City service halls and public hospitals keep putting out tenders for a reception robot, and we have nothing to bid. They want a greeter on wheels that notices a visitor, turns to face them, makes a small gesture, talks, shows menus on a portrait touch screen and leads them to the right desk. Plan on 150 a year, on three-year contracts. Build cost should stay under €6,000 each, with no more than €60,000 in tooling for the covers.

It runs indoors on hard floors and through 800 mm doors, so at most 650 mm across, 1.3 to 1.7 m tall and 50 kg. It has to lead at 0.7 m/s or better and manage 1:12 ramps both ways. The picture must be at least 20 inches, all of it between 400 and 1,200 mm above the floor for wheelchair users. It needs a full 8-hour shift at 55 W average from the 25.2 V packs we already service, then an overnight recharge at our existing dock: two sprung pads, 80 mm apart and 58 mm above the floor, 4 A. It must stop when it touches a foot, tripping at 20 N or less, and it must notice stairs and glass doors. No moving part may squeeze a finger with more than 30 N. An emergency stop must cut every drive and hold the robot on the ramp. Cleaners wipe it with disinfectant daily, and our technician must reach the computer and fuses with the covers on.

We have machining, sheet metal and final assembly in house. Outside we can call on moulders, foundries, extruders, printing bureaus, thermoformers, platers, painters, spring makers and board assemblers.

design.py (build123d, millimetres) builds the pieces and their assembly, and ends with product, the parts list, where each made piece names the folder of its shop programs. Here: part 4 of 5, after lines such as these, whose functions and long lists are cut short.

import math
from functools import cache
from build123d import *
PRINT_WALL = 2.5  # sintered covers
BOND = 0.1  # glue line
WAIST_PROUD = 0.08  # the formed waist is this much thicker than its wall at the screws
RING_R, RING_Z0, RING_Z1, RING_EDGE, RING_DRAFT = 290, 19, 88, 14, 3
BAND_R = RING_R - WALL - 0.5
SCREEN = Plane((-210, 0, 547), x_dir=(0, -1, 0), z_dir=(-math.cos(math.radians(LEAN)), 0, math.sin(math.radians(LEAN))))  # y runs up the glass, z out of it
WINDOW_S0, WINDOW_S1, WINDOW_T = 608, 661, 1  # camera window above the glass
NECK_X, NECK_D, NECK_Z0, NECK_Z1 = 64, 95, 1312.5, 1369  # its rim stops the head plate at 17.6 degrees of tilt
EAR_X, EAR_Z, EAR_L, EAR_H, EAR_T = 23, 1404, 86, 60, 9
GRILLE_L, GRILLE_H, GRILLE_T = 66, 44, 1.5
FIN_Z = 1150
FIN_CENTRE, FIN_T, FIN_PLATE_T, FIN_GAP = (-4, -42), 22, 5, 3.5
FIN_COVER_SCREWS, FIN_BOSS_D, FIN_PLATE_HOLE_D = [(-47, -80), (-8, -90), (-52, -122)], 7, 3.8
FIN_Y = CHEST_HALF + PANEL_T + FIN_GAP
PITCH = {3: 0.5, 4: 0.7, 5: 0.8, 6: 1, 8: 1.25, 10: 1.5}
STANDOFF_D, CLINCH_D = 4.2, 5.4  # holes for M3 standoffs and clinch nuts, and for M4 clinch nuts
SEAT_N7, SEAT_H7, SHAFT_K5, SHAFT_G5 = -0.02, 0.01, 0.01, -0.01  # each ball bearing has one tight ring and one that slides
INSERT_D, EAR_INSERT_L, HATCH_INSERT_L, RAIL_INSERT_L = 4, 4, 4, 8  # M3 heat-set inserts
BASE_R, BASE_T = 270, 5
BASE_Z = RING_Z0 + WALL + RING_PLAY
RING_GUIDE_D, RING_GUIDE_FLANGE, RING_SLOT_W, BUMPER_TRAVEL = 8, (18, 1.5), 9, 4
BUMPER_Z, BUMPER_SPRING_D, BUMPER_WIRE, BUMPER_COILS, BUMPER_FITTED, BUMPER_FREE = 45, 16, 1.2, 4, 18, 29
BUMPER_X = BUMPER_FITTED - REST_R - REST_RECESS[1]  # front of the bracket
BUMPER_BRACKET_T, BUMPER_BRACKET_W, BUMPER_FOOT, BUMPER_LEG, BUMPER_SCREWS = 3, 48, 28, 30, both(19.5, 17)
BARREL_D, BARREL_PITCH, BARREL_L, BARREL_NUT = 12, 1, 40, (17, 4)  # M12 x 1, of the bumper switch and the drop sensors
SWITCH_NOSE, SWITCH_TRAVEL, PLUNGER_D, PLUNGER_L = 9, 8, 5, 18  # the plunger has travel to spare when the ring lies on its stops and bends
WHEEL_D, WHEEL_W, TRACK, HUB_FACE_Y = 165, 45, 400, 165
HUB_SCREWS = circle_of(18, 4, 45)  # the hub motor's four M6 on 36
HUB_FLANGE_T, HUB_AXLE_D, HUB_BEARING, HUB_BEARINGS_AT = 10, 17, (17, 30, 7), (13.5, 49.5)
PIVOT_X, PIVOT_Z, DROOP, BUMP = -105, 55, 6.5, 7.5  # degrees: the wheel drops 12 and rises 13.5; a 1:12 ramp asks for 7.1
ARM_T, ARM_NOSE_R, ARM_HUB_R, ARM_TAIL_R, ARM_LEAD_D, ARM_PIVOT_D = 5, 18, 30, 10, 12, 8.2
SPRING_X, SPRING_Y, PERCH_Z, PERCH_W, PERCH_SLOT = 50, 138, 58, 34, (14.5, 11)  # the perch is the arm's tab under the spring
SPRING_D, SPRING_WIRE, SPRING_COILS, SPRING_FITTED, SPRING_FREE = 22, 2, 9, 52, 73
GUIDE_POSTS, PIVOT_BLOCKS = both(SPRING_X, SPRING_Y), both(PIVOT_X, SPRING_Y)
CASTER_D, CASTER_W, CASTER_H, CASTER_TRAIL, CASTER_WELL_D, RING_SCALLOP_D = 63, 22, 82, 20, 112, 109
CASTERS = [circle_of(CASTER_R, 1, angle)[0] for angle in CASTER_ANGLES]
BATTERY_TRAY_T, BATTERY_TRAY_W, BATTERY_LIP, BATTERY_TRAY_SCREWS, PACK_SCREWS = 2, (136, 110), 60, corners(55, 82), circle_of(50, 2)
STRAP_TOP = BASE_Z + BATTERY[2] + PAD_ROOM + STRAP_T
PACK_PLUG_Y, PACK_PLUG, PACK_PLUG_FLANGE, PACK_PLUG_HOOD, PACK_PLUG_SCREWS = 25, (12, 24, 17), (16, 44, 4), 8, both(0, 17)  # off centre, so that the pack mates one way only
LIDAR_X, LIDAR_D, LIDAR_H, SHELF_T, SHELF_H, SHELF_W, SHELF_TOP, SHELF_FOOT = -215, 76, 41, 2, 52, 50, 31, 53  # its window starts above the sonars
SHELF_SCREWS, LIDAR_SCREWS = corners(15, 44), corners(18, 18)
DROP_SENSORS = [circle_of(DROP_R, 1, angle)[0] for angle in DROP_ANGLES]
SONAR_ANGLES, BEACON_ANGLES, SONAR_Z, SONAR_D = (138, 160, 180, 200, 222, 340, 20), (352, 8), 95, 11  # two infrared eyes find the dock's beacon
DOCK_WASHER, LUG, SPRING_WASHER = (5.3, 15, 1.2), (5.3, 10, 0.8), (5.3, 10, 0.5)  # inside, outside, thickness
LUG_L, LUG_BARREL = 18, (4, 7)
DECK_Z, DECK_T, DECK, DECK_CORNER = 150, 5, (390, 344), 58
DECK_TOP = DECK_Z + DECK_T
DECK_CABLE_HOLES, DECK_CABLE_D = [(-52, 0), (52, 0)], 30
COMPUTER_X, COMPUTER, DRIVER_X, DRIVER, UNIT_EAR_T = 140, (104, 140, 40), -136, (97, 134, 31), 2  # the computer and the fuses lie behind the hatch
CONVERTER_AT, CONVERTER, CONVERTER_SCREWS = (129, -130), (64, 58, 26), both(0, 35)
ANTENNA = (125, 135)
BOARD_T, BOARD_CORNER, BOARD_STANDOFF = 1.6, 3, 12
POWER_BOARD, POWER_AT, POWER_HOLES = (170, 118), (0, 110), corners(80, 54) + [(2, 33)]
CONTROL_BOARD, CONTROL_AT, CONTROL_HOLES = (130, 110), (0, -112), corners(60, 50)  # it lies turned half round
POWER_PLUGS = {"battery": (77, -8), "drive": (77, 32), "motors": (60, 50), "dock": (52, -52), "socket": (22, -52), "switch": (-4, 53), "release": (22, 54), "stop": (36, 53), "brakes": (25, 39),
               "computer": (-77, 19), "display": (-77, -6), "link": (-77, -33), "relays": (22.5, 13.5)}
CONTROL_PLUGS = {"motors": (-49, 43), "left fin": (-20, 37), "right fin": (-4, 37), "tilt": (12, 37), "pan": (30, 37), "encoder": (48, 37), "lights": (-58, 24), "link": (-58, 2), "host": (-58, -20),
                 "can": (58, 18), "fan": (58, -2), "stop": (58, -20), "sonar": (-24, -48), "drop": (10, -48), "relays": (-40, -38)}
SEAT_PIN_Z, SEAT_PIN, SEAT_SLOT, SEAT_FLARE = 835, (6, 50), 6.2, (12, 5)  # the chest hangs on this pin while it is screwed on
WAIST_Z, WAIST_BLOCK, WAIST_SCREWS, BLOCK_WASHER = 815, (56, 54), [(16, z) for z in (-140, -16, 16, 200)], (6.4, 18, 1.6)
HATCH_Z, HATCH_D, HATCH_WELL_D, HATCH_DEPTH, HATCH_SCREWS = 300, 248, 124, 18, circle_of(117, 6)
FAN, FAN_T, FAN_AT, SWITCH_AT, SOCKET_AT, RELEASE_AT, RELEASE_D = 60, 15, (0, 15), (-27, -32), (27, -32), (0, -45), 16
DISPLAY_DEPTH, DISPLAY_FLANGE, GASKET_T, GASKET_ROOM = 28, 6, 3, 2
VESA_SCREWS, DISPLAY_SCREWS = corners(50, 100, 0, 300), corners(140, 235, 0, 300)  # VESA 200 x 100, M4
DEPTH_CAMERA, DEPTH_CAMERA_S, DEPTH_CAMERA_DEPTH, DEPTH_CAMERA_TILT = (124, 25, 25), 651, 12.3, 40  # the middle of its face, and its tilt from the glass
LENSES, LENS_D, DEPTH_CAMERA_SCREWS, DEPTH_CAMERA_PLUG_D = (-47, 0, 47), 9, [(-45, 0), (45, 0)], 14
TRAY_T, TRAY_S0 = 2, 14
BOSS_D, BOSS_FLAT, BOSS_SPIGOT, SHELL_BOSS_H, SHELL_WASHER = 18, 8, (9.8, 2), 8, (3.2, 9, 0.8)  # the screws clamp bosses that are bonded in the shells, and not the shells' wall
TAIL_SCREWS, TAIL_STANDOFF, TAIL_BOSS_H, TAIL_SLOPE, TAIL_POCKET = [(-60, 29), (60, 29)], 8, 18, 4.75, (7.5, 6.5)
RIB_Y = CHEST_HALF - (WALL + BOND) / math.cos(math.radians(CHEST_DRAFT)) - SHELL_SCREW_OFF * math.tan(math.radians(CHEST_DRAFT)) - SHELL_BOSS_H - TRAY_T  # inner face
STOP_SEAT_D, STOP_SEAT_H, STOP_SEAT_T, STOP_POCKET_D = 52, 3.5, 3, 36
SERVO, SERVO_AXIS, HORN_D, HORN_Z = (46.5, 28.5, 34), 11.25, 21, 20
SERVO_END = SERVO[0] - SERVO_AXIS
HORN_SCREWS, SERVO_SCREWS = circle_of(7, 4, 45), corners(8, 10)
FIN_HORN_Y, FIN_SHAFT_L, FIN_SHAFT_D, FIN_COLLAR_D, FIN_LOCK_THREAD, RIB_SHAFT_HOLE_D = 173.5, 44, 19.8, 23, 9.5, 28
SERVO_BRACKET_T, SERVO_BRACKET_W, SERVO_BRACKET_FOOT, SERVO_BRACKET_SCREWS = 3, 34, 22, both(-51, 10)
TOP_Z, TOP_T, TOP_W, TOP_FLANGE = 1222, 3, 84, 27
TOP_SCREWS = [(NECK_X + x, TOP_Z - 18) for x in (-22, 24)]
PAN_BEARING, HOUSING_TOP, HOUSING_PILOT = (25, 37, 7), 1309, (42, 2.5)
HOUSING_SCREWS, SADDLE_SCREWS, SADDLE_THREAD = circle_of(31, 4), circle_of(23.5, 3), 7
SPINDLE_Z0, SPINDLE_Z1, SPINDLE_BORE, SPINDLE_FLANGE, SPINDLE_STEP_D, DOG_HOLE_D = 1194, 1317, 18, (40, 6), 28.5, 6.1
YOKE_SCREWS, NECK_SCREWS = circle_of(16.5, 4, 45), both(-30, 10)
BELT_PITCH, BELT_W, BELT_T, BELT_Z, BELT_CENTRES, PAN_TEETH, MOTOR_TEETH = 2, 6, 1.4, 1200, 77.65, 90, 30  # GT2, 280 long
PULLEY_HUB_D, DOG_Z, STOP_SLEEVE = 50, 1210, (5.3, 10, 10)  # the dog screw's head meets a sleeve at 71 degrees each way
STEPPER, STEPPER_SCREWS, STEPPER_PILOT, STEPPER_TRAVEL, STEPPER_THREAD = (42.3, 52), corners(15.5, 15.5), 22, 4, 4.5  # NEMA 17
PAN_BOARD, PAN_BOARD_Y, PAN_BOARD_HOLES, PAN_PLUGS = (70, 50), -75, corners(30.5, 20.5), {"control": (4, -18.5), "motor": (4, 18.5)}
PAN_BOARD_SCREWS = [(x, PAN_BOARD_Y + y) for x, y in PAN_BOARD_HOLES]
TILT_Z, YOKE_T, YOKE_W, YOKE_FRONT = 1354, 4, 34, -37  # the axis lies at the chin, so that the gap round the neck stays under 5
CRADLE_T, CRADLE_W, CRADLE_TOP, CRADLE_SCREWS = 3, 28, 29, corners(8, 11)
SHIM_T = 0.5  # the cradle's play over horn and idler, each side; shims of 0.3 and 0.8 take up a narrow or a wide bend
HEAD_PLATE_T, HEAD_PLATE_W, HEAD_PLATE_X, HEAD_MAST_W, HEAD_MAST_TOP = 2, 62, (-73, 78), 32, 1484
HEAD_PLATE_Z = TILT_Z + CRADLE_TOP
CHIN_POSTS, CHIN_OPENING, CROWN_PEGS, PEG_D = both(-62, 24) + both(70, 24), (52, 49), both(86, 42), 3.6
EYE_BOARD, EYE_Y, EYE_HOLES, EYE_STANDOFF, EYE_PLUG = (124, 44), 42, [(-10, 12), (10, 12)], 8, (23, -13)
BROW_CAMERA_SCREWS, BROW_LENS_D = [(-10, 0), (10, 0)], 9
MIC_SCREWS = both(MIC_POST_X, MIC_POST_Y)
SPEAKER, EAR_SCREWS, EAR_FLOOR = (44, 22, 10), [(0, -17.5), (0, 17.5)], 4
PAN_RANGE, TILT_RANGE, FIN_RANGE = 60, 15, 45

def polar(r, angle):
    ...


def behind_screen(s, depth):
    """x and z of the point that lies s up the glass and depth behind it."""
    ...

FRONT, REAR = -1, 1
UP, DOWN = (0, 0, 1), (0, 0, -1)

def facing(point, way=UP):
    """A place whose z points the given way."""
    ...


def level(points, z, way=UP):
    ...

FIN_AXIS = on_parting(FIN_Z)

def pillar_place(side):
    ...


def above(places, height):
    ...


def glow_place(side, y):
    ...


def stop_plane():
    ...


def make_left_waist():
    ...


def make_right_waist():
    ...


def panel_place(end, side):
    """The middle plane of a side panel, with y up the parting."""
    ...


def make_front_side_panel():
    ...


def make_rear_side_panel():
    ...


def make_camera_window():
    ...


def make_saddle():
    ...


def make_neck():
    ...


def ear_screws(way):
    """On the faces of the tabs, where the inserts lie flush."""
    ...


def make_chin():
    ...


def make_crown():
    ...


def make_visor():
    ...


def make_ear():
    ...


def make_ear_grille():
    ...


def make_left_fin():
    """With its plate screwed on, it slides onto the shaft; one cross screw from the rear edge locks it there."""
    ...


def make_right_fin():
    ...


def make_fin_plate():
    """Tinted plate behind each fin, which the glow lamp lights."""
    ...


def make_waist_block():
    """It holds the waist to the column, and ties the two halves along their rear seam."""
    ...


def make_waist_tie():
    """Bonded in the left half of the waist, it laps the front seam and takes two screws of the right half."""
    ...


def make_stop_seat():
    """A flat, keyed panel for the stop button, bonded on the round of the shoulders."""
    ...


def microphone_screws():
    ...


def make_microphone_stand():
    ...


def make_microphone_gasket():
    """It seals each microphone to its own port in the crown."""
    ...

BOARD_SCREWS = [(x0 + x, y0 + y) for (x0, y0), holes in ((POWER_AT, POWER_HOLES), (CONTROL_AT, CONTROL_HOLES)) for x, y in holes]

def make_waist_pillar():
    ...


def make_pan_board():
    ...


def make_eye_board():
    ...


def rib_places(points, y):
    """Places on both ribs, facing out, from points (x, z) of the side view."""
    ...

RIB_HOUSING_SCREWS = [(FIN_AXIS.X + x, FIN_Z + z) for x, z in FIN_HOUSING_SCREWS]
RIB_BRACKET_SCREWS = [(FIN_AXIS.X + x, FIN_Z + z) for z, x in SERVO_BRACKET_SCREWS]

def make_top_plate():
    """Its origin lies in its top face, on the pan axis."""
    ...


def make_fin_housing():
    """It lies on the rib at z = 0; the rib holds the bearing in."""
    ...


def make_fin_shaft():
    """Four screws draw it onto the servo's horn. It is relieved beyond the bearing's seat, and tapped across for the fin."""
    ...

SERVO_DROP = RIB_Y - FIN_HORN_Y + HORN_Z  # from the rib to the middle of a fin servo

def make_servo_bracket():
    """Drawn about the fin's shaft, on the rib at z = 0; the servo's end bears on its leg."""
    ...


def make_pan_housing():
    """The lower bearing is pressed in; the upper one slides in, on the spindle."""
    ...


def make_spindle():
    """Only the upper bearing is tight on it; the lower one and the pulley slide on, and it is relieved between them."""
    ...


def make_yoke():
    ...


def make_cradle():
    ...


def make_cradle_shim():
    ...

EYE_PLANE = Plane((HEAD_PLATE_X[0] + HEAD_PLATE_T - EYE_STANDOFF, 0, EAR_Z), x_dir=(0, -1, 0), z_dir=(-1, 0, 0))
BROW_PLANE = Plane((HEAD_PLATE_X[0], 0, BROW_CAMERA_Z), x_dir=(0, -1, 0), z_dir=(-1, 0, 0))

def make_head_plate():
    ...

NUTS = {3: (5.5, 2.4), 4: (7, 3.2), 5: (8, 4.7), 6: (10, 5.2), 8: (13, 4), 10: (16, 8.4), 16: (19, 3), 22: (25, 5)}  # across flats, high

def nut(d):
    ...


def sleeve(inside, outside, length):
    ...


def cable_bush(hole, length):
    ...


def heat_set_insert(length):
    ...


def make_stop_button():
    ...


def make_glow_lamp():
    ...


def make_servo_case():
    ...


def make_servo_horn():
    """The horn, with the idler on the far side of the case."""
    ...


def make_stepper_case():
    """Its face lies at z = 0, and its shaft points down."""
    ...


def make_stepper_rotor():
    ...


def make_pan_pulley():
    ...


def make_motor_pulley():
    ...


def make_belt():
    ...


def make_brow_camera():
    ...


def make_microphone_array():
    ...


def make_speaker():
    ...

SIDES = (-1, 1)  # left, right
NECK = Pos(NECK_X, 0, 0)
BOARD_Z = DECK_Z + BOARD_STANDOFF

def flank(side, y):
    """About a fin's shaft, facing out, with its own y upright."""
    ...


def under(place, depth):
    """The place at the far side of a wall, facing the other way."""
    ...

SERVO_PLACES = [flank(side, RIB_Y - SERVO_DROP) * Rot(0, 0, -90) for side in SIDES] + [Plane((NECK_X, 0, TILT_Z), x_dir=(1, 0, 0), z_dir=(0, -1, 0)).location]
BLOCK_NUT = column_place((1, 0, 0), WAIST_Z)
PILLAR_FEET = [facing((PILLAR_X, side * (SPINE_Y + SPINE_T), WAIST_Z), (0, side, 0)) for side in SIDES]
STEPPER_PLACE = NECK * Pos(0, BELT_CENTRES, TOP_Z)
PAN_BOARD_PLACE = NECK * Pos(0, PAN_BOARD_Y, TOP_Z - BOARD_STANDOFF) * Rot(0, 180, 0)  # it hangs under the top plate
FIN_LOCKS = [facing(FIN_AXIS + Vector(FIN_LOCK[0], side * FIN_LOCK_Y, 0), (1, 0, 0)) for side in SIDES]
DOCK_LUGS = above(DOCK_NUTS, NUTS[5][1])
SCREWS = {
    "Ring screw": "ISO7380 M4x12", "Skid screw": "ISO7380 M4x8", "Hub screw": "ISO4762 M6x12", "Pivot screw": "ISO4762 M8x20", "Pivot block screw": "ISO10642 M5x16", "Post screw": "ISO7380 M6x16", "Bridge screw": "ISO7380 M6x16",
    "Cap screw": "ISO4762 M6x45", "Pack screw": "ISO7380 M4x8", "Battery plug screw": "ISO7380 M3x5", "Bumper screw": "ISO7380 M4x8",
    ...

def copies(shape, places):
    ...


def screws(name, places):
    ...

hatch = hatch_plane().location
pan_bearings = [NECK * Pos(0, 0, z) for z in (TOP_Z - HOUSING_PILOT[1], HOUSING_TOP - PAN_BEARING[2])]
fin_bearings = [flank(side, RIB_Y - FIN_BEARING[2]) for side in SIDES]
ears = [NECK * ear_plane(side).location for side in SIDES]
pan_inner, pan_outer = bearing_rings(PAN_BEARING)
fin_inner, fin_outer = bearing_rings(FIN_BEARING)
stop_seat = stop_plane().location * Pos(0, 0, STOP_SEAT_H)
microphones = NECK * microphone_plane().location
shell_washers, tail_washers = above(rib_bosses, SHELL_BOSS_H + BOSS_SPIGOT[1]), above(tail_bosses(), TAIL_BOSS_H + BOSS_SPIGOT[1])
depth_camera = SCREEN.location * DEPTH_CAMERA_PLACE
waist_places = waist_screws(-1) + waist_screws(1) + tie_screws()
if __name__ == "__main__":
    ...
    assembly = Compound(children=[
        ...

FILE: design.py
        *copies(sleeve(*SHELL_WASHER), shell_washers + tail_washers),  # Shell washer
        *screws("Shell screw", above(shell_washers, SHELL_WASHER[2])),  # Shell screw
        *screws("Tail screw", above(tail_washers, SHELL_WASHER[2])),  # Tail screw
        SCREEN.location * Pos(0, (WINDOW_S0 + WINDOW_S1) / 2, BOND) * make_camera_window(),  # Camera window-1
        stop_plane().location * make_stop_seat(),  # Stop button seat-1
        stop_seat * make_stop_button(),  # Emergency stop button-1
        under(stop_seat, STOP_SEAT_T) * nut(22),  # Stop button nut-1
        *copies(make_front_side_panel(), [panel_place(FRONT, side) for side in SIDES]),  # Front side panel
        *copies(make_rear_side_panel(), [panel_place(REAR, side) for side in SIDES]),  # Rear side panel
        *copies(make_glow_lamp(), [glow_place(side, RIB_Y - 1) for side in SIDES]),  # Glow lamp
        Location() * make_waist_block(),  # Waist block-1
        BLOCK_NUT * Pos(0, 0, 4) * sleeve(*BLOCK_WASHER),  # Block washer-1
        *screws("Block screw", [BLOCK_NUT * Pos(0, 0, 4 + BLOCK_WASHER[2])]),  # Block screw
        *copies(make_waist_pillar(), PILLAR_FEET),  # Waist pillar
        Location() * make_left_waist(),  # Left waist-1
        Location() * make_right_waist(),  # Right waist-1
        Location() * make_waist_tie(),  # Waist tie-1
        *screws("Waist screw", [place * Pos(0, 0, WAIST_PROUD) for place in waist_places]),  # Waist screw
        *screws("Pillar screw", [pillar_place(side) * Pos(0, 0, WAIST_PROUD) for side in SIDES]),  # Pillar screw

        *copies(make_fin_housing(), [flank(side, RIB_Y) for side in SIDES]),  # Fin housing
        *copies(fin_inner, fin_bearings),  # Fin bearing inner
        *copies(fin_outer, fin_bearings),  # Fin bearing outer
        *screws("Fin housing screw", rib_places(RIB_HOUSING_SCREWS, RIB_Y + TRAY_T)),  # Fin housing screw
        *copies(make_fin_shaft(), [flank(side, FIN_HORN_Y) * Rot(0, 0, 90 + 90 * side) for side in SIDES]),  # Fin shaft
        *copies(make_servo_bracket(), [flank(side, RIB_Y) for side in SIDES]),  # Servo bracket
        *screws("Servo bracket screw", rib_places(RIB_BRACKET_SCREWS, RIB_Y + TRAY_T)),  # Servo bracket screw
        *copies(make_servo_case(), SERVO_PLACES),  # Servo case
        *copies(make_servo_horn(), SERVO_PLACES),  # Servo horn
        *screws("Servo screw", [place * facing((SERVO_END + t, y, z), (1, 0, 0)) for place, t in zip(SERVO_PLACES, (SERVO_BRACKET_T, SERVO_BRACKET_T, YOKE_T)) for y, z in SERVO_SCREWS]),  # Servo screw
        *copies(make_fin_plate(), [Location(FIN_AXIS + Vector(0, side * (FIN_Y + FIN_PLATE_T / 2), 0)) for side in SIDES]),  # Fin plate
        *screws("Fin screw", [flank(side, FIN_HORN_Y + FIN_SHAFT_L) * Pos(x, y) for side in SIDES for x, y in HORN_SCREWS]),  # Fin screw
        *screws("Fin lock screw", FIN_LOCKS),  # Fin lock screw
        *screws("Fin cover screw", [facing(FIN_AXIS + Vector(x, side * FIN_Y, z), (0, -side, 0)) for side in SIDES for x, z in FIN_COVER_SCREWS]),  # Fin cover screw
        Location(FIN_AXIS - Vector(0, FIN_Y + FIN_PLATE_T, 0)) * make_left_fin(),  # Left fin-1
        Location(FIN_AXIS + Vector(0, FIN_Y + FIN_PLATE_T, 0)) * make_right_fin(),  # Right fin-1

        NECK * Pos(0, 0, TOP_Z) * make_top_plate(),  # Top plate-1
        *screws("Top plate screw", rib_places(TOP_SCREWS, RIB_Y + TRAY_T)),  # Top plate screw
        NECK * Pos(0, 0, TOP_Z) * make_pan_housing(),  # Pan housing-1
        *screws("Pan housing screw", [NECK * place for place in level(HOUSING_SCREWS[1::2], TOP_Z - TOP_T, DOWN)]),  # Pan housing screw
        *copies(sleeve(*STOP_SLEEVE), [NECK * place for place in level(HOUSING_SCREWS[::2], TOP_Z - TOP_T, DOWN)]),  # Stop sleeve
        *screws("Stop screw", [NECK * place for place in level(HOUSING_SCREWS[::2], TOP_Z - TOP_T - STOP_SLEEVE[2], DOWN)]),  # Stop screw
        *copies(pan_inner, pan_bearings),  # Pan bearing inner
        *copies(pan_outer, pan_bearings),  # Pan bearing outer
        NECK * Pos(0, 0, SPINDLE_Z0) * make_spindle(),  # Neck spindle-1
        *copies(cable_bush(SPINDLE_BORE, 9), [facing((NECK_X, 0, SPINDLE_Z0), DOWN), facing((NECK_X, 0, SPINDLE_Z1 + YOKE_T))]),  # Cable bush
        NECK * Pos(0, 0, BELT_Z) * make_pan_pulley(),  # Pan pulley-1
        *screws("Dog screw", [facing((NECK_X, -PULLEY_HUB_D / 2, DOG_Z), (0, -1, 0))]),  # Dog screw
        *screws("Pan set screw", [facing((NECK_X, (PAN_BEARING[0] + SHAFT_G5) / 2 + 12, DOG_Z), (0, 1, 0))]),  # Pan set screw
        STEPPER_PLACE * make_stepper_case(),  # Stepper case-1
        STEPPER_PLACE * make_stepper_rotor(),  # Stepper rotor-1
        *screws("Stepper screw", [STEPPER_PLACE * place for place in level(STEPPER_SCREWS, -TOP_T, DOWN)]),  # Stepper screw
        NECK * Pos(0, BELT_CENTRES, BELT_Z) * make_motor_pulley(),  # Motor pulley-1
        *screws("Pulley screw", [facing((NECK_X + 6, BELT_CENTRES, BELT_Z + 9), (1, 0, 0))]),  # Pulley screw
        NECK * Pos(0, 0, BELT_Z) * make_belt(),  # Pan belt-1
        *copies(sleeve(3, STANDOFF_D, BOARD_STANDOFF), [NECK * place for place in level(PAN_BOARD_SCREWS, TOP_Z, DOWN)]),  # Pan board standoff
        PAN_BOARD_PLACE * make_pan_board(),  # Pan board-1
        *screws("Pan board screw", [PAN_BOARD_PLACE * place for place in level(PAN_BOARD_HOLES, BOARD_T)]),  # Pan board screw
        Location() * make_saddle(),  # Saddle-1
        *screws("Saddle screw", [NECK * place for place in level(SADDLE_SCREWS, HOUSING_TOP + PRINT_WALL)]),  # Saddle screw
        NECK * Pos(0, 0, SPINDLE_Z1) * make_yoke(),  # Yoke-1
        *screws("Yoke screw", [NECK * place for place in level(YOKE_SCREWS, SPINDLE_Z1 + YOKE_T)]),  # Yoke screw
        NECK * make_neck(),  # Neck-1
        *screws("Neck screw", [NECK * place for place in level(NECK_SCREWS, SPINDLE_Z1 + YOKE_T + 3)]),  # Neck screw

        NECK * Pos(0, 0, TILT_Z) * make_cradle(),  # Cradle-1
        *copies(make_cradle_shim(), rib_places([(NECK_X, TILT_Z)], HORN_Z)),  # Cradle shim
        *screws("Cradle screw", rib_places([(NECK_X + x, TILT_Z + z) for x, z in HORN_SCREWS], HORN_Z + SHIM_T + CRADLE_T)),  # Cradle screw
        NECK * make_head_plate(),  # Head plate-1
        *screws("Head plate screw", [NECK * place for place in level(CRADLE_SCREWS, HEAD_PLATE_Z + HEAD_PLATE_T)]),  # Head plate screw
        NECK * make_chin(),  # Chin-1
        *screws("Chin screw", [NECK * place for place in level(CHIN_POSTS, HEAD_PLATE_Z + HEAD_PLATE_T)]),  # Chin screw
        *copies(sleeve(3, STANDOFF_D, EYE_STANDOFF), [NECK * EYE_PLANE.location * Pos(x, y, -EYE_STANDOFF) for x, y in EYE_HOLES]),  # Eye standoff
        NECK * EYE_PLANE.location * make_eye_board(),  # Eye board-1
        *screws("Head board screw", [NECK * EYE_PLANE.location * Pos(x, y, BOARD_T) for x, y in EYE_HOLES]),  # Head board screw
        NECK * make_microphone_stand(),  # Microphone stand-1
        microphones * make_microphone_array(),  # Microphone array-1
        microphones * Pos(0, 0, BOARD_T) * make_microphone_gasket(),  # Microphone gasket-1
        *screws("Microphone screw", [NECK * place for place in level(MIC_SCREWS, HEAD_PLATE_Z, DOWN) + [place * Pos(0, 0, BOARD_T) for place in microphone_screws()]]),  # Microphone screw
        NECK * BROW_PLANE.location * make_brow_camera(),  # Brow camera-1
        *screws("Brow camera screw", [under(NECK * BROW_PLANE.location * Pos(x, y), HEAD_PLATE_T) for x, y in BROW_CAMERA_SCREWS]),  # Brow camera screw
        NECK * make_crown(),  # Crown-1
        *copies(heat_set_insert(EAR_INSERT_L), [NECK * place for place in ear_screws(-1) + ear_screws(1)]),  # Ear insert
        NECK * make_visor(),  # Visor-1
        *copies(make_ear(), ears),  # Ear
        *copies(make_speaker(), [ear * Pos(0, 0, EAR_T - GRILLE_T - 1) for ear in ears]),  # Speaker
        *screws("Ear screw", [ear * Pos(x, y, EAR_FLOOR) for ear in ears for x, y in EAR_SCREWS]),  # Ear screw
        *copies(make_ear_grille(), [ear * Pos(0, 0, EAR_T - GRILLE_T) for ear in ears]),  # Ear grille
    ])


# ---------------------------------------------------------------- the product
def named(piece, first=1, last=None):
    return [f"{piece}-{k}" for k in range(first, (last or first) + 1)]


def made(name, material, finish, **more):
    return {name: {"folder": name.lower().replace(" ", "_"), "material": material, "finish": finish, **more}}


def bought(name, finish, grams, material="steel", **more):
    return {"bought": name, "finish": finish, "grams": grams, "material": material, **more}


def thread(d, start, end, male=False, pitch=None):
    return {"male": male, "d": d, "pitch": pitch or PITCH[d], "from": list(start), "to": list(end)}


def threads(d, points, z0, z1):
    return [thread(d, (x, y, z0), (x, y, z1)) for x, y in points]


def put(pieces, way=UP, travel=60, **more):
    return {"put": pieces if isinstance(pieces, list) else [pieces], "from": list(way), "travel": travel, **more}


def group(name, *steps):
    return {"group": name, "steps": [{"put": steps[0]}, *steps[1:]]}


def outward(place):
    return tuple(Plane(place).z_dir)


def each(piece, places, travel=30, first=1):
    """One step for each copy, along the axis of its own place."""
    return [put(f"{piece}-{k}", outward(place), travel) for k, place in enumerate(places, first)]


def cable(d, finish, *points):
    """Points lie on the frame unless they name a body."""
    spots = [(p[0], Vector(p[1])) if isinstance(p, tuple) and isinstance(p[0], str) else ("frame", Vector(p)) for p in points]
    legs = [(b - a).normalized() for (_, a), (_, b) in zip(spots, spots[1:])]
    ways = [legs[0], *((a + b).normalized() for a, b in zip(legs, legs[1:])), legs[-1]]
    return {"d": d, "finish": finish, "through": [[body, [round(v, 1) for v in p], [round(v, 3) for v in w]] for (body, p), w in zip(spots, ways)]}


def power(plug, rise=0, shift=0):
    return POWER_AT[0] + POWER_PLUGS[plug][0], POWER_AT[1] + POWER_PLUGS[plug][1] + shift, BOARD_Z + BOARD_T + 7 + rise


def control(plug, rise=0, shift=0):
    return CONTROL_AT[0] - CONTROL_PLUGS[plug][0] + shift, CONTROL_AT[1] - CONTROL_PLUGS[plug][1], BOARD_Z + BOARD_T + 7 + rise


def pan_plug(plug, rise=0):
    return (PAN_BOARD_PLACE * Pos(*PAN_PLUGS[plug], BOARD_T + 7 + rise)).position


def lane(x, y):
    """Up the side of the column, through the skirt's collar into the chest."""
    return [(x, y, z) for z in (320, 370, 480, 650, 800, 930)]


def grommet(end, x, y):
    """Up through the front or the rear grommet of the deck."""
    return [(DECK_CABLE_HOLES[end > 0][0] + x, y, z) for z in (DECK_Z - 2, DECK_TOP + 28)]


def back_of_screen(y, s, depth):
    x, z = behind_screen(s, depth)
    return x, y, z


WHITE, COATED, BARE = "white paint", "dark grey paint", "aluminium"
STEEL, THIN_STEEL, SHEET, BAR, PROFILE = "mild steel S235", "steel DC01", "aluminium 5052-H32", "aluminium 6061-T6", "aluminium 6063-T6"
HUB = "hub servo motor 6.5 inch 24 V 62 W 5 N m, with Hall sensors, 4096 count encoder and spring-applied brake 3 N m 12 V 6 W"
CASTER = "swivel caster 63 mm polyurethane, M10 stem, 40 kg"
BUMPER_SWITCH = f"plunger limit switch M12, one NC contact 24 V 1 A, 1.5 mm to open, {SWITCH_TRAVEL} mm travel"
DISPLAY = "open-frame touch display 23.6 inch 12 V 22 W, with printed toughened cover glass"
SERVO_NAME = "geared bus servo 12 V, 5 N m stall, with magnetic encoder and idler bearing"
STEPPER_NAME = "stepper motor NEMA 17, 0.45 N m, 1.5 A, with absolute encoder"
LEFT, RIGHT, AHEAD, BEHIND = (0, -1, 0), (0, 1, 0), (-1, 0, 0), (1, 0, 0)
OUT, IN = tuple(SCREEN.z_dir), tuple(-SCREEN.z_dir)
FLANKS = (("left", 1, LEFT, RIGHT), ("right", 2, RIGHT, LEFT))  # name, number, outward, inward
CASTER_NAMES = ("front left", "front right", "rear left", "rear right")

if __name__ == "__main__":
    def hatch_point(x, y, depth):
        return (hatch * Pos(x, y, -HATCH_DEPTH - depth)).position

    def ring_point(angle, r, z):
        return polar(r, angle) + Vector(0, 0, z)

    def on_ring(angle, r, z):
        return "bumper", ring_point(angle, r, z)

    def lug_point(k, beyond):
        return "bumper", (DOCK_LUGS[k] * Pos(LUG_L + beyond, 0, (LUG_BARREL[0] - LUG[2]) / 2)).position

    def drop_lead(k):
        return [(*DROP_SENSORS[k], BASE_Z + BARREL_L + rise) for rise in (0, 10)]

    def on_array(x, y):
        return "head", (microphones * Pos(x, y)).position

    product = {
        "name": "Reception guide robot with screen",
        "yearly": 150,
        "pieces": {
            **made("Bottom ring", "ABS", WHITE), **made("Sensor window band", "acrylic", "#38383c plastic"), **made("Skirt", "ABS", WHITE), **made("Left waist", "ABS", WHITE),
            **made("Right waist", "ABS", WHITE), **made("Front shell", "ABS", WHITE), **made("Rear shell", "ABS", WHITE), **made("Front side panel", "ABS", "#9c9c9e paint"),
            **made("Rear side panel", "ABS", "#9c9c9e paint"), **made("Camera window", "acrylic", "#303034 plastic"), **made("Screen gasket", "foam", "black foam"),
            **made("Saddle", "PA12", WHITE), **made("Neck", "PA12", WHITE), **made("Chin", "ABS", WHITE), **made("Crown", "ABS", WHITE), **made("Visor", "acrylic", "#18181a plastic"),
            **made("Ear", "PA12", WHITE), **made("Ear grille", SHEET, "#a0a0a0 paint"), **made("Left fin", "PA12", WHITE), **made("Right fin", "PA12", WHITE),
            **made("Fin plate", "acrylic", "#8c8cc8 plastic"), **made("Service hatch", "PA12", WHITE), **made("Waist block", "PA12", "grey plastic"), **made("Waist tie", "PA12", "grey plastic"),
            **made("Left seam rail", "PA12", "grey plastic"), **made("Right seam rail", "PA12", "grey plastic"), **made("Stop button seat", "PA12", "yellow paint"),
            **made("Microphone stand", "PA12", "grey plastic"), **made("Microphone gasket", "foam", "black foam"), **made("Cradle shim", "stainless steel 304", "stainless steel"),
            **made("Base plate", STEEL, COATED), **made("Left swing arm", STEEL, COATED), **made("Right swing arm", STEEL, COATED), **made("Caster bridge", BAR, BARE), **made("Caster post", BAR, BARE),
            **made("Pivot block", BAR, BARE), **made("Pivot bush", "phosphor bronze", "bronze"), **made("Pivot pin", "stainless steel 303", "stainless steel"),
            **made("Guide post", "stainless steel 303", "stainless steel"), **made("Spring cap", BAR, BARE), **made("Bumper bracket", SHEET, BARE),
            **made("Ring guide", "brass C360", "brass"), **made("Bumper spring", "stainless steel 304", "stainless steel"), **made("Band rest", "PA12", "grey plastic"), **made("Skid", "PA12", "grey plastic"),
            **made("Shell boss", "PA12", "grey plastic"), **made("Tail boss", "PA12", "grey plastic"), **made("Camera hood", "PA12", "black paint"),
            **made("Wheel spring", "stainless steel 304", "stainless steel"), **made("Battery tray", THIN_STEEL, "zinc steel"), **made("Battery strap", THIN_STEEL, "zinc steel"),
            **made("Battery pad", "foam", "black foam"), **made("Lidar shelf", SHEET, BARE), **made("Dock contact", "brass C360", "nickel"), **made("Deck post", PROFILE, BARE), **made("Deck", SHEET, BARE),
            **made("Column", PROFILE, BARE), **made("Gusset", STEEL, COATED), **made("Front stay", THIN_STEEL, "zinc steel"), **made("Rear stay", THIN_STEEL, "zinc steel"), **made("Waist pillar", BAR, BARE),
            **made("Power board", "FR4", "green plastic"), **made("Control board", "FR4", "green plastic"), **made("Pan board", "FR4", "green plastic"), **made("Eye board", "FR4", "black plastic"),
            **made("Chest tray", SHEET, BARE), **made("Left spine", SHEET, BARE), **made("Right spine", SHEET, BARE), **made("Top plate", STEEL, "zinc steel"), **made("Fin housing", BAR, BARE),
            **made("Fin shaft", BAR, BARE), **made("Servo bracket", STEEL, "zinc steel"), **made("Pan housing", BAR, BARE), **made("Neck spindle", BAR, BARE), **made("Yoke", STEEL, "zinc steel"),
            **made("Cradle", STEEL, "zinc steel"), **made("Head plate", SHEET, BARE),
            **{name: {"bought": standard} for name, standard in SCREWS.items()},
            "Caster nut": {"bought": "ISO4032 M10"}, "Dock nut": {"bought": "ISO4032 M5", "finish": "brass"}, "Gusset nut": {"bought": "ISO7040 M6"}, "Fan nut": {"bought": "ISO4032 M4"}, "Socket nut": {"bought": "ISO4035 M8x1"},
            "Dock spring washer": {"bought": "DIN137 M5"}, "Rib nut": {"bought": "CLINCH M3"},
            "Clinch nut": {"bought": "CLINCH M4"}, "Ear insert": {"bought": f"INSERT M3x{EAR_INSERT_L}"}, "Hatch insert": {"bought": f"INSERT M3x{HATCH_INSERT_L}"},
            "Rail insert": {"bought": f"INSERT M3x{RAIL_INSERT_L}"}, "Seat pin": {"bought": "ISO2338 {}x{}".format(*SEAT_PIN)},
            "Main switch": {"bought": "SWITCH rocker"}, "Charge socket": {"bought": "JACK 5.5x2.1"},
            "Glow lamp": {"bought": "LED 5", "finish": "blue plastic"},
            **{f"{name} standoff": {"bought": f"STANDOFF M3x{length}"} for name, length in (("Board", BOARD_STANDOFF), ("Pan board", BOARD_STANDOFF), ("Tail", TAIL_STANDOFF), ("Eye", EYE_STANDOFF))},
            **{f"{name} bearing {ring}": {"bought": f"BEARING {size}"} for name, size in (("Fin", 6804), ("Pan", 6805)) for ring in ("inner", "outer")},
            "Hub bearing inner": bought(HUB, "steel", 7), "Hub bearing outer": bought(HUB, "steel", 11),  # 6903
            "Stop sleeve": bought("steel spacer 10 x 5.3 x 10", "zinc steel", 4),
            "Grommet": bought("rubber grommet for a 30 mm hole in 5 mm plate", "black rubber", 3, "rubber"),
            "Cable holder": bought("cable clip for slot 8, with a twist-in foot", "black plastic", 7, "plastic"),
            "Block washer": bought("large washer ISO 7093 M6", "zinc steel", 3), "Shell washer": bought("large washer ISO 7093 M3", "zinc steel", 0.35),
            "Dock washer": bought("large washer ISO 7093 M5", "brass", 1.6, "brass"), "Dock lug": bought("crimp ring terminal M5, tinned copper, for 1.5 mm2", "nickel", 1, "copper"),
            "Slot nut": bought("T-slot nut M6 for slot 8, with spring ball", "zinc steel", 12, threads=threads(6, [(0, 0)], -2, -9.7)),
            "Hub stator": bought(HUB, "copper", 1050, threads=threads(6, HUB_SCREWS, 0, HUB_FLANGE_T)), "Hub rotor": bought(HUB, "black paint", 780, "aluminium"), "Tyre": bought(HUB, "black rubber", 330, "rubber"),
            "Hub brake": bought(HUB, "steel", 180),
            "Caster stem": bought(CASTER, "zinc steel", 45, threads=[thread(10, (0, 0, CASTER_H), (0, 0, CASTER_H + 16), True)]), "Caster fork": bought(CASTER, "zinc steel", 110),
            "Caster wheel": bought(CASTER, "grey rubber", 70, "polyurethane"),
            "Battery": bought("lithium-ion battery pack 25.2 V 20 Ah, 7S6P, with protection board, thermistor and blind-mate socket", "blue plastic", 3600, "plastic", threads=threads(4, PACK_SCREWS, 0, 8)),

            "Battery plug": bought("floating blind-mate battery plug, 2 poles 30 A, with lead", "black plastic", 20, "plastic", threads=threads(3, PACK_PLUG_SCREWS, 0, PACK_PLUG_FLANGE[2])),
            "Lidar": bought("lidar scanner 12 m, 5 V 2 W", "black plastic", 190, "plastic", threads=threads(3, LIDAR_SCREWS, 0, 8)),
            "Drop sensor": bought("infrared time-of-flight drop sensor M12, 10 to 200 mm, RS-485, 5 V", "nickel", 20, "brass", threads=[thread(BARREL_D, (0, 0, 0), (0, 0, -BASE_T), True, BARREL_PITCH)]),
            "Bumper switch": bought(BUMPER_SWITCH, "nickel", 22, "brass", threads=[thread(BARREL_D, (0, 0, SWITCH_NOSE), (0, 0, -BUMPER_BRACKET_T), True, BARREL_PITCH)]),
            "Bumper plunger": bought(BUMPER_SWITCH, "stainless steel", 3),
            "Dock sensor": bought("infrared receiver for a dock beacon, RS-485, 5 V, in a rubber sleeve", "#38383c plastic", 6, "plastic"),
            "Ultrasonic sensor": bought("ultrasonic range sensor 40 kHz, RS-485, 5 V, in a rubber sleeve", "#808084 plastic", 8, "plastic"),
            "Computer": bought("fanless eight-core computer 8 GB, 12 V 15 W, with radio and audio amplifier", "black paint", 620, "aluminium"),
            "Wheel driver": bought("two-channel hub servo driver 24 V 2 x 15 A, CAN", "black paint", 430, "aluminium"),
            "Motor converter": bought("DC-DC converter 18 to 36 V in, 12 V 12 A out", "black paint", 150, "aluminium"),
            "Antenna": bought("Wi-Fi antenna 2.4 and 5 GHz, M6 stud", "black plastic", 15, "plastic", threads=[thread(6, (0, 0, 0), (0, 0, -DECK_T - 5), True)]),
            "Fan": bought("fan 60 x 15, 5 V 1 W", "black plastic", 35, "plastic"),
            "Emergency stop button": bought("emergency stop button 22 mm, latching, 2 NC contacts 24 V 3 A", "red plastic", 45, "plastic", threads=[thread(22, (0, 0, 0), (0, 0, -14), True, 1)]),
            "Stop button nut": bought("panel nut M22 x 1", "black plastic", 3, "plastic", threads=[thread(22, (0, 0, 0), (0, 0, NUTS[22][1]), False, 1)]),
            "Brake release switch": bought("key switch 16 mm, one changeover contact 24 V 3 A", "nickel", 25, "zinc", threads=[thread(RELEASE_D, (0, 0, 0), (0, 0, -10), True, 1)]),
            "Release switch nut": bought("panel nut M16 x 1", "nickel", 2, "brass", threads=[thread(RELEASE_D, (0, 0, 0), (0, 0, NUTS[RELEASE_D][1]), False, 1)]),
            "Display case": bought(DISPLAY, "zinc steel", 3400, threads=threads(4, VESA_SCREWS + DISPLAY_SCREWS, -DISPLAY_DEPTH, 8 - DISPLAY_DEPTH)),
            "Screen glass": bought(DISPLAY, "#303034 plastic", 1800, "glass"), "Touch panel": bought(DISPLAY, "#94807c plastic", 100, "plastic"),
            "Depth camera": bought("stereo depth camera, field 87 x 58 degrees, USB 5 V 2 W", "black plastic", 115, "plastic", threads=threads(3, DEPTH_CAMERA_SCREWS, -DEPTH_CAMERA[2], 8 - DEPTH_CAMERA[2])),
            "Servo case": bought(SERVO_NAME, "black plastic", 75, "aluminium", threads=[thread(3, (SERVO_END, y, z), (SERVO_END - 7, y, z)) for y, z in SERVO_SCREWS]),
            "Servo horn": bought(SERVO_NAME, BARE, 15, "aluminium", threads=threads(3, HORN_SCREWS, HORN_Z, HORN_Z - 8) + threads(3, HORN_SCREWS, -HORN_Z, 8 - HORN_Z)),
            "Stepper case": bought(STEPPER_NAME, "black paint", 280, threads=threads(3, STEPPER_SCREWS, 0, STEPPER_THREAD)), "Stepper rotor": bought(STEPPER_NAME, "steel", 70),
            "Pan pulley": bought("GT2 pulley 90 teeth, bore 25, hub tapped M6 and M4", BARE, 85, "aluminium",
                                 threads=[thread(d, (0, side * PULLEY_HUB_D / 2, DOG_Z - BELT_Z), (0, side * PAN_BEARING[0] / 2, DOG_Z - BELT_Z)) for d, side in ((6, -1), (4, 1))]),
            "Motor pulley": bought("GT2 pulley 30 teeth, bore 5", BARE, 10, "aluminium", threads=[thread(3, (7, 0, 9), (2.5, 0, 9))]),
            "Cable bush": bought("nylon cable bush for an 18 mm hole", "black plastic", 1, "plastic"), "Lead bush": bought("nylon cable bush for a 12 mm hole", "black plastic", 0.4, "plastic"),
            "Pan belt": bought("GT2 toothed belt 280 x 6", "black rubber", 3, "rubber"),
            "Brow camera": bought("wide-angle camera module 2 MP, USB 5 V", "black plastic", 12, "plastic", threads=threads(3, BROW_CAMERA_SCREWS, 0, 6)),
            "Microphone array": bought("six-microphone array with USB hub, speaker terminals and two switched outputs, 5 V", "green plastic", 22, "plastic"),
            "Speaker": bought("boxed speaker 4 ohm 3 W", "black plastic", 18, "plastic"),
        },
        "bodies": {
            "frame": ["Base plate-1"],
            **{f"{side} wheel": [f"Hub rotor-{k}", f"Tyre-{k}", *named("Hub bearing outer", 2 * k - 1, 2 * k)] for side, k, _, _ in FLANKS},
            **{f"{side} arm": [f"{side.title()} swing arm-1", f"Pivot pin-{k}", f"Pivot screw-{k}", f"Lead bush-{k}", f"Hub stator-{k}", f"Hub brake-{k}", *named("Hub bearing inner", 2 * k - 1, 2 * k),
                               *named("Hub screw", 4 * k - 3, 4 * k)] for side, k, _, _ in FLANKS},
            **{f"{name} fork": [f"Caster fork-{k}"] for k, name in enumerate(CASTER_NAMES, 1)},
            **{f"{name} caster": [f"Caster wheel-{k}"] for k, name in enumerate(CASTER_NAMES, 1)},
            **{f"{side} fin": [f"{side.title()} fin-1", f"Fin plate-{k}", f"Fin lock screw-{k}", f"Fin shaft-{k}", f"Fin bearing inner-{k}", f"Servo horn-{k}", *named("Fin screw", 4 * k - 3, 4 * k),
                               *named("Fin cover screw", 3 * k - 2, 3 * k)] for side, k, _, _ in FLANKS},
            "bumper": ["Bottom ring-1", *named("Band rest", 1, 4), "Sensor window band-1", *named("Ultrasonic sensor", 1, len(SONAR_ANGLES)), *named("Dock nut", 1, 4),
                       *(copy for piece in ("Dock sensor", "Dock contact", "Dock washer", "Dock lug", "Dock spring washer") for copy in named(piece, 1, 2))],
            "plunger": ["Bumper plunger-1"],
            "pan rotor": ["Stepper rotor-1", "Motor pulley-1", "Pulley screw-1"],
            "neck": ["Neck spindle-1", *named("Cable bush", 1, 2), "Pan pulley-1", "Dog screw-1", "Pan set screw-1", *named("Pan bearing inner", 1, 2), "Yoke-1", *named("Yoke screw", 1, 4), "Neck-1", *named("Neck screw", 1, 2), "Servo case-3", *named("Servo screw", 9, 12)],
            "head": ["Cradle-1", *named("Cradle shim", 1, 2), "Servo horn-3", *named("Cradle screw", 1, 8), "Head plate-1", *named("Head plate screw", 1, 4), "Chin-1", *named("Chin screw", 1, 4), *named("Eye standoff", 1, 2),
                     "Microphone stand-1", "Microphone array-1", "Microphone gasket-1", *named("Microphone screw", 1, 4),
                     "Eye board-1", *named("Head board screw", 1, 2), *named("Ear insert", 1, 4), "Brow camera-1", *named("Brow camera screw", 1, 2), "Crown-1", "Visor-1",
                     *named("Ear", 1, 2), *named("Speaker", 1, 2), *named("Ear screw", 1, 4), *named("Ear grille", 1, 2)],
        },
        "joins": [
            *([f"Pivot bush-{k}", f"Pivot block-{(k + 1) // 2}", "press"] for k in range(1, 5)),
            ["Seat pin-1", "Column-1", "press"],
            ["Battery pad-1", "Battery strap-1", "glue"],
            *([ring, "Deck-1", "snap"] for ring in named("Grommet", 1, 2)),  # the rubber is folded into its hole and springs out
            *([holder, "Column-1", "clamp"] for holder in named("Cable holder", 1, 4)),  # a quarter turn wedges its foot in the slot
            *([insert, "Skirt-1", "press"] for insert in named("Hatch insert", 1, len(HATCH_SCREWS))),  # knurled and melted in
            *([f"Ear insert-{k}", "Chin-1" if k < 3 else "Crown-1", "press"] for k in range(1, 5)),  # knurled and melted in
            *([f"Rail insert-{k}", "Left seam rail-1" if k < 3 else "Right seam rail-1", "press"] for k in range(1, 5)),  # knurled and melted in
            # Standoffs and nuts in sheet are self-clinching: the sheet flows into their undercut
            *([standoff, "Deck-1", "press"] for standoff in named("Board standoff", 1, len(BOARD_SCREWS))),
            *([f"Clinch nut-{k}", f"{sheet}-1", "press"] for k, sheet in enumerate(["Front stay"] * 2 + ["Rear stay"] * 2 + ["Left spine", "Right spine"] + ["Top plate"] * 4, 1)),
            *([piece, "Bottom ring-1", "glue"] for piece in ["Sensor window band-1", *named("Band rest", 1, 4)]),
            *([contact, "Bottom ring-1", "press"] for contact in named("Dock contact", 1, 2)),
            *([f"Shell boss-{k}", "Front shell-1" if k < 5 else "Rear shell-1", "glue"] for k in range(1, 9)),
            *([boss, "Rear shell-1", "glue"] for boss in named("Tail boss", 1, 2)),
            *([sensor, "Sensor window band-1", "glue"] for sensor in named("Ultrasonic sensor", 1, len(SONAR_ANGLES)) + named("Dock sensor", 1, 2)),
            ["Main switch-1", "Service hatch-1", "snap"],
            *([bush, "Neck spindle-1", "press"] for bush in named("Cable bush", 1, 2)),
            *([fastener, "Chest tray-1", "press"] for fastener in named("Rib nut", 1, 8) + named("Tail standoff", 1, 2)),
            *([standoff, "Top plate-1", "press"] for standoff in named("Pan board standoff", 1, 4)),
            ["Screen glass-1", "Display case-1", "glue"], ["Screen gasket-1", "Display case-1", "glue"], ["Camera window-1", "Front shell-1", "glue"],
            ["Stop button seat-1", "Rear shell-1", "glue"], ["Waist tie-1", "Left waist-1", "glue"], ["Microphone gasket-1", "Microphone array-1", "glue"],
            ["Pan bearing outer-1", "Pan housing-1", "press"], ["Pan bearing inner-2", "Neck spindle-1", "press"],
            *(join for side, k, _, _ in FLANKS for join in (
                [f"Front side panel-{k}", "Front shell-1", "glue"], [f"Rear side panel-{k}", "Rear shell-1", "glue"], [f"{side.title()} seam rail-1", "Front shell-1", "glue"],
                [f"Lead bush-{k}", f"{side.title()} swing arm-1", "press"], [f"Glow lamp-{k}", "Chest tray-1", "glue"], [f"Fin bearing inner-{k}", f"Fin shaft-{k}", "press"],
                [f"Eye standoff-{k}", "Head plate-1", "press"], [f"Speaker-{k}", f"Ear-{k}", "glue"], [f"Ear grille-{k}", f"Ear-{k}", "glue"])),
        ],
        "joints": [
            *({"name": f"{side} suspension", "type": "hinge", "on": "frame", "moves": f"{side} arm", "at": [PIVOT_X, way[1] * SPRING_Y, PIVOT_Z], "axis": LEFT, "range": [-DROOP, BUMP]}
              for side, _, way, _ in FLANKS),  # a wheel droops only where the floor falls away under it
            *({"name": f"{side} wheel", "type": "hinge", "on": f"{side} arm", "moves": f"{side} wheel", "at": [0, way[1] * TRACK / 2, WHEEL_D / 2], "axis": LEFT} for side, _, way, _ in FLANKS),
            *({"name": f"{name} swivel", "type": "hinge", "on": "frame", "moves": f"{name} fork", "at": [x, y, CASTER_H - 7], "axis": UP} for name, (x, y) in zip(CASTER_NAMES, CASTERS)),
            *({"name": f"{name} caster", "type": "hinge", "on": f"{name} fork", "moves": f"{name} caster", "at": [x + CASTER_TRAIL, y, CASTER_D / 2], "axis": LEFT} for name, (x, y) in zip(CASTER_NAMES, CASTERS)),
            *({"name": f"{side} fin", "type": "hinge", "on": "frame", "moves": f"{side} fin", "at": [FIN_AXIS.X, way[1] * RIB_Y, FIN_Z], "axis": RIGHT, "range": [0, FIN_RANGE]} for side, _, way, _ in FLANKS),
            {"name": "bumper", "type": "slide", "on": "frame", "moves": "bumper", "at": [0, 0, RING_Z0], "axis": BEHIND, "range": [0, BUMPER_TRAVEL]},
            {"name": "bumper switch", "type": "slide", "on": "frame", "moves": "plunger", "at": [BUMPER_X, 0, BUMPER_Z], "axis": BEHIND, "range": [0, SWITCH_TRAVEL]},
            {"name": "head pan", "type": "hinge", "on": "frame", "moves": "neck", "at": [NECK_X, 0, HOUSING_TOP], "axis": UP, "range": [-PAN_RANGE, PAN_RANGE]},
            {"name": "pan rotor", "type": "hinge", "on": "frame", "moves": "pan rotor", "at": [NECK_X, BELT_CENTRES, TOP_Z], "axis": UP},
            {"name": "head tilt", "type": "hinge", "on": "neck", "moves": "head", "at": [NECK_X, 0, TILT_Z], "axis": RIGHT, "range": [-TILT_RANGE, TILT_RANGE]},
        ],
        "stops": [{"joint": f"{side} suspension", "at": at, "between": [f"{side.title()} swing arm-1", f"{stop}-{k}"]} for side, k, _, _ in FLANKS for at, stop in ((-DROOP, "Guide post"), (BUMP, "Spring cap"))]
        + [{"joint": "bumper", "at": at, "between": ["Bottom ring-1", "Ring guide-3"]} for at in (0, BUMPER_TRAVEL)],
        "followers": [{"joint": "bumper switch", "between": ["Bumper plunger-1", "Band rest-1"], "toward": -1}],
        "couples": [{"follows": "pan rotor", "drive": "head pan", "between": ["Motor pulley-1", "Pan pulley-1"], "belt": "Pan belt-1"}],
        "springs": [{"copy": f"Wheel spring-{k}", "from": ["frame", [x, y, PERCH_Z + ARM_T + SPRING_FITTED]], "to": [f"{side} arm", [x, y, PERCH_Z + ARM_T]]} for (side, k, _, _), (x, y) in zip(FLANKS, GUIDE_POSTS)]
        + [{"copy": "Bumper spring-1", "from": ["frame", [BUMPER_X, 0, BUMPER_Z]], "to": ["bumper", [BUMPER_X - BUMPER_FITTED, 0, BUMPER_Z]]}],
        "rolls": {"along": AHEAD, "wheels": [["left wheel", "Tyre-1"], ["right wheel", "Tyre-2"], *([f"{name} caster", f"Caster wheel-{k}"] for k, name in enumerate(CASTER_NAMES, 1))]},
        # A servo's peak is its stall torque. In use its current is limited to the rated torque: under 25 N where a fin or the chin's rear edge can meet a finger; beside the neck it can pass 30 N, so a gaiter must keep fingers out there
        # The controller keeps the tilt within 8 degrees while the head is panned past 20, and speeds up and slows down at 1.2 m/s2 at most, or at 0.4 in ordinary braking down a ramp
        "drives": [
            *({"joint": f"{side} wheel", "by": [f"Hub stator-{k}", f"Hub rotor-{k}"], "rated": 5, "peak": 12, "speed": 560, "brake": True} for side, k, _, _ in FLANKS),  # 0.8 m/s
            *({"joint": f"{side} fin", "by": [f"Servo case-{k}", f"Servo horn-{k}"], "rated": 1.5, "peak": 5, "speed": 45} for side, k, _, _ in FLANKS),
            {"joint": "head pan", "by": ["Stepper case-1", "Stepper rotor-1"], "rated": 0.9, "peak": 1.2, "speed": 60},
            {"joint": "head tilt", "by": ["Servo case-3", "Servo horn-3"], "rated": 1.5, "peak": 5, "speed": 40},
        ],
        # Rails
        #   battery, 25.2 V 20 Ah (21 to 29.4 V), fused at 20 A on the power board; charged at 4 A from the dock contacts or the socket, each through a fuse and diodes of its own, and each sensed by the control board
        #   drive, 25 V 16 A: through two relays in series, which both drop within 20 ms of the stop button and stay open until the control board arms them anew, after a reset on the screen
        #   (the first closes without load, 11 ohm then charge the drives' capacitors, and the second closes on under 3 V; the voltage behind each shows a welded contact, which bars the start), to
        #     the wheel driver (10 A) and its two hub motors (phases, Hall sensors and encoder in one lead each), and
        #     the motor converter, 12 V 12 A: by the control board, with a fuse and a plug for each, to the three servos (2.7 A at stall) and the pan board (A4988, 1 A)
        #   switched, 25 V 5 A: through the main switch to four converters on the power board
        #     12 V 3 A: the computer, which feeds lidar, depth camera, head hub and speakers
        #     12 V 3 A: the display (1.8 A)
        #     12 V 3 A: through the release switch and the stop button to the relays' coils and both brakes (1 A), which close without it; the key frees them, with the relays open, to push the robot
        #     5 V 1 A: the control board, which steps the pan board and reads the stepper's encoder, and carries the servo bus, the bus of the ultrasonic, dock and drop sensors, the bumper switch,
        #     the fan, the glow lamps, CAN to the wheel driver, the signals of relays and brakes, and the stop button's second contact
        # Plugs of one kind carry one voltage and one order of pins, and every lead is pin for pin
        "cables": [
            cable(6, "red rubber", (PACK_PLUG[0] / 2, PACK_PLUG_Y, STRAP_TOP + 8), (26, 23, 114), (47, 12, 125), *grommet(REAR, 1, 7), (58, 16, 222), (70, 60, 236), power("battery", 36), power("battery")),
            cable(6, "red rubber", power("drive"), power("drive", 36), (30, 132, 240), (-80, 120, 232), (-128, 116, 204), (DRIVER_X, 98, 176), (DRIVER_X, DRIVER[1] / 2, 172)),
            cable(5, "red rubber", power("motors"), power("motors", 30), (76, 110, 244), (80, 40, 250), (100, -70, 236), (140, -112, 212), (144, -116, DECK_TOP + CONVERTER[2])),
            cable(5, "red rubber", (112, -148, DECK_TOP + CONVERTER[2]), (110, -148, 200), (82, -151, 220), control("motors", 28), control("motors")),
            *(cable(6, "black rubber", (f"{name} arm", (-1.5, side * HUB_FACE_Y, WHEEL_D / 2)), (f"{name} arm", (-1.5, side * 146, WHEEL_D / 2)), (-6, side * 122, 90), (-20, side * 98, 108), (-38, side * 66, 116),
                    (-50, side * 28, 120), *grommet(FRONT, -2, side * 6), (-78, side * 11, 212), (-118, side * 22, 212), (-140, side * 27, DECK_TOP + DRIVER[2])) for name, side in zip(("left", "right"), SIDES)),
            *(cable(2.5, "black rubber", (f"{name} arm", (3.2, side * HUB_FACE_Y, WHEEL_D / 2)), (f"{name} arm", (3.5, side * 146, WHEEL_D / 2)), (8, side * 122, 92), (20, side * 92, 116), (32, side * 44, 130),
                    (41, side * 10, 134), *grommet(REAR, -9, side * 3), (42, 12 + side * 3, 255), (30, 90, 256 + 2 * side), power("brakes", 40, side), power("brakes", 0, side)) for name, side in zip(("left", "right"), SIDES)),
            *(cable(2.5, "red rubber" if k else "black rubber", lug_point(k, 0), lug_point(k, 14), on_ring(side * 19, 260, 61), (230, side * 76, 68), (226, side * 46, 86), (226, 12 + 24 * k, 118), (216, 34 + 6 * k, 190), (150, 52 + 4 * k, 228),
                    power("dock", 40, 3 * k - 1.5), power("dock", 0, 3 * k - 1.5)) for k, side in enumerate(SIDES)),
            cable(3, "red rubber", hatch_point(*SOCKET_AT, 10.5), hatch_point(*SOCKET_AT, 40), (120, 56, 262), power("socket", 60), power("socket")),
            cable(4, "red rubber", hatch_point(*SWITCH_AT, 14.6), hatch_point(*SWITCH_AT, 45), (120, 60, 274), power("switch", 55), power("switch")),
            cable(3, "yellow rubber", hatch_point(*RELEASE_AT, 23.5), hatch_point(*RELEASE_AT, 50), (120, 80, 252), power("release", 45), power("release")),
            cable(2, "black rubber", hatch_point(-FAN / 2, FAN_AT[1], 8), hatch_point(-FAN / 2 - 12, FAN_AT[1], 22), (110, -95, 275), control("fan", 50), control("fan")),
            cable(4, "black rubber", power("computer"), power("computer", 36), (-20, 92, 226), (80, 72, 222), (116, 56, 214), (120, 54, DECK_TOP + COMPUTER[2])),
            cable(4, "grey rubber", power("link"), power("link", 36), (-80, 30, 240), (-70, -50, 242), (10, -100, 228), control("link", 32), control("link")),
            cable(3, "grey rubber", power("relays"), power("relays", 40), (60, 90, 250), (84, 40, 258), (84, -40, 258), (50, -70, 230), control("relays", 30), control("relays")),
            cable(3, "grey rubber", control("host"), control("host", 30), (96, -70, 220), (118, -56, 212), (120, -54, DECK_TOP + COMPUTER[2])),
            cable(3, "grey rubber", control("can"), control("can", 26), (-105, -116, 200), (DRIVER_X, -92, 176), (DRIVER_X, -DRIVER[1] / 2, 172)),
            cable(4, "grey rubber", (LIDAR_X + LIDAR_D / 2, 0, 90), (-150, 0, 95), (-105, 0, 108), (-50, 0, 112), (0, -4, 118), (44, -5, 126), *grommet(REAR, 3, -5), (76, -4, 212), (102, 0, 214), (110, 0, DECK_TOP + COMPUTER[2])),
            cable(2, "black rubber", (*ANTENNA, DECK_Z - 5), (*ANTENNA, DECK_Z - 16), (110, 104, 120), (92, 50, 120), (66, 10, 128), *grommet(REAR, 9, 2), (76, 8, 204), (96, 16, 206), (100, 18, DECK_TOP + COMPUTER[2])),
            *(cable(3, "grey rubber", *drop_lead(2 + k), *(ring_point(side * a, r, z) for a, r, z in ((128, 254, 90), (136, 246, 93), (154, 246, 93), (162, 254, 90))), *drop_lead(k)[::-1]) for k, side in enumerate(SIDES)),
            *(cable(3, "grey rubber", *drop_lead(first + k), *((x, side * y, z) for x, y, z in run), *grommet(end, *ways[k]), (end * 64, -10, 218 + 2 * side), (end * 50, -56, 228 + 2 * side),
                    control("drop", 30, 4 * end + 2 * side), control("drop", 0, 4 * end + 2 * side))
              for end, first, run, ways in ((FRONT, 0, [(-243, 62, 87), (-226, 51, 93), (-190, 48, 92), (-130, 36, 100), (-68, 10, 130)], ((-9, -2), (-9, 2))),
                                            (REAR, 4, [(222, 96, 100), (200, 80, 112), (120, 62, 125), (88, 50, 134), (64, 16, 132)], ((-2, -10), (8, -3)))) for k, side in enumerate(SIDES)),
            cable(2, "grey rubber", (BUMPER_X + BARREL_L - SWITCH_NOSE, 0, BUMPER_Z), (-190, 2, BUMPER_Z + 2), (-130, 16, 88), (-90, 14, 116), (-56, 2, 130), *grommet(FRONT, 6, 0), (-56, -10, 222), (-42, -56, 232),
                  control("drop", 30), control("drop")),
            *(cable(2.5, "grey rubber", on_ring(a, BAND_R - 20, SONAR_Z), on_ring(a + 0.2 * (b - a), 258, SONAR_Z + 2), on_ring(b - 0.2 * (b - a), 258, SONAR_Z + 2), on_ring(b, BAND_R - 20, SONAR_Z))
              for chain in (SONAR_ANGLES[:5], sorted((a + 180) % 360 - 180 for a in SONAR_ANGLES[5:] + BEACON_ANGLES)) for a, b in zip(chain, chain[1:])),
            cable(2.5, "grey rubber", on_ring(222, BAND_R - 20, SONAR_Z), on_ring(225, 255, SONAR_Z + 4), (-135, -192, 116), (-108, -186, 150), (-88, -166, 200), (-20, -100, 216), control("sonar", 26, -3), control("sonar", 0, -3)),
            cable(2.5, "grey rubber", on_ring(340, BAND_R - 20, SONAR_Z), on_ring(340, 248, SONAR_Z + 8), (212, -82, 150), (196, -86, 204), (110, -86, 228), control("sonar", 36, 12), control("sonar", 0, 3)),
            cable(5, "black rubber", power("display"), power("display", 60), *lane(-10, 34), back_of_screen(36, 470, 70), back_of_screen(36, 490, 46), back_of_screen(36, 490, DISPLAY_DEPTH)),
            cable(2.5, "green rubber", (*BOARD_SCREWS[0], BOARD_Z + BOARD_T + 1.6), (*BOARD_SCREWS[0], 230), *lane(-18, 34), back_of_screen(100, 520, 70), back_of_screen(136, 534, 48),
                  back_of_screen(140, 535, DISPLAY_DEPTH + TRAY_T + 2.2)),  # it bonds the display's frame to ground
            cable(4, "yellow rubber", power("stop"), power("stop", 60), *lane(0, 34), (10, 34, 1050), (70, 30, 1140), (116, 16, 1195), (120, 6, 1230), (stop_seat * Pos(0, 0, -42)).position),
            cable(2.5, "yellow rubber", control("stop"), control("stop", 60), *lane(18, -34), (16, -30, 1050), (72, -30, 1140), (116, -16, 1195), (120, -6, 1230), (stop_seat * Pos(0, 0, -42)).position),
            cable(6, "black rubber", (150, -36, DECK_TOP + COMPUTER[2]), (140, -38, 240), *lane(-18, -34), back_of_screen(-36, 465, 76), back_of_screen(-36, 488, 54), back_of_screen(-36, 490, DISPLAY_DEPTH)),
            cable(4, "grey rubber", (130, -45, DECK_TOP + COMPUTER[2]), (120, -46, 240), *lane(-12, -42), back_of_screen(-20, 570, 76), back_of_screen(-6, 655, 84), back_of_screen(0, 684, 68),
                  *((depth_camera * Pos(0, 0, -DEPTH_CAMERA[2] - back)).position for back in (18, 0))),
            cable(5, "black rubber", (104, -27, DECK_TOP + COMPUTER[2]), (96, -34, 245), *lane(-8, -32), (0, -20, 1040), (NECK_X - 10, -4, 1130), (NECK_X, -2, 1180), ("neck", (NECK_X, -2, 1260)), ("neck", (NECK_X, -2, 1316)),
                  ("neck", (NECK_X, -9, 1329)), ("neck", (NECK_X, -24, 1335)), ("neck", (NECK_X, -36, 1350)), ("head", (NECK_X + 2, -38, 1388)), ("head", (NECK_X + 10, -38, 1430)), on_array(-28, 0)),
            cable(3, "grey rubber", control("tilt"), control("tilt", 60), *lane(2, -32), (6, -8, 1040), (NECK_X - 8, 3, 1130), (NECK_X, 3, 1180), ("neck", (NECK_X, 3, 1260)), ("neck", (NECK_X, 3, 1320)),
                  ("neck", (NECK_X + 8, 4, 1332)), ("neck", (NECK_X + 20, 5, TILT_Z - SERVO[1] / 2))),
            *(cable(3, "grey rubber", control(f"{name} fin"), control(f"{name} fin", 60), *lane(3 + 3 * side, -42), (-4, 30 * side - 20, 1040), (24, 110 * side, 1115), (FIN_AXIS.X + 32, 146 * side, FIN_Z - 16),
                    (FIN_AXIS.X + SERVO[1] / 2, side * (RIB_Y - SERVO_DROP), FIN_Z - 16)) for name, side in zip(("left", "right"), SIDES)),
            *(cable(2, "blue rubber", control("lights", 0, side), control("lights", 60, side), *lane(-4 + 2 * side, -49), (-24, 30 * side - 20, 1030), glow_place(side, 130).position,
                    glow_place(side, 160).position, glow_place(side, RIB_Y - 5).position) for side in SIDES),
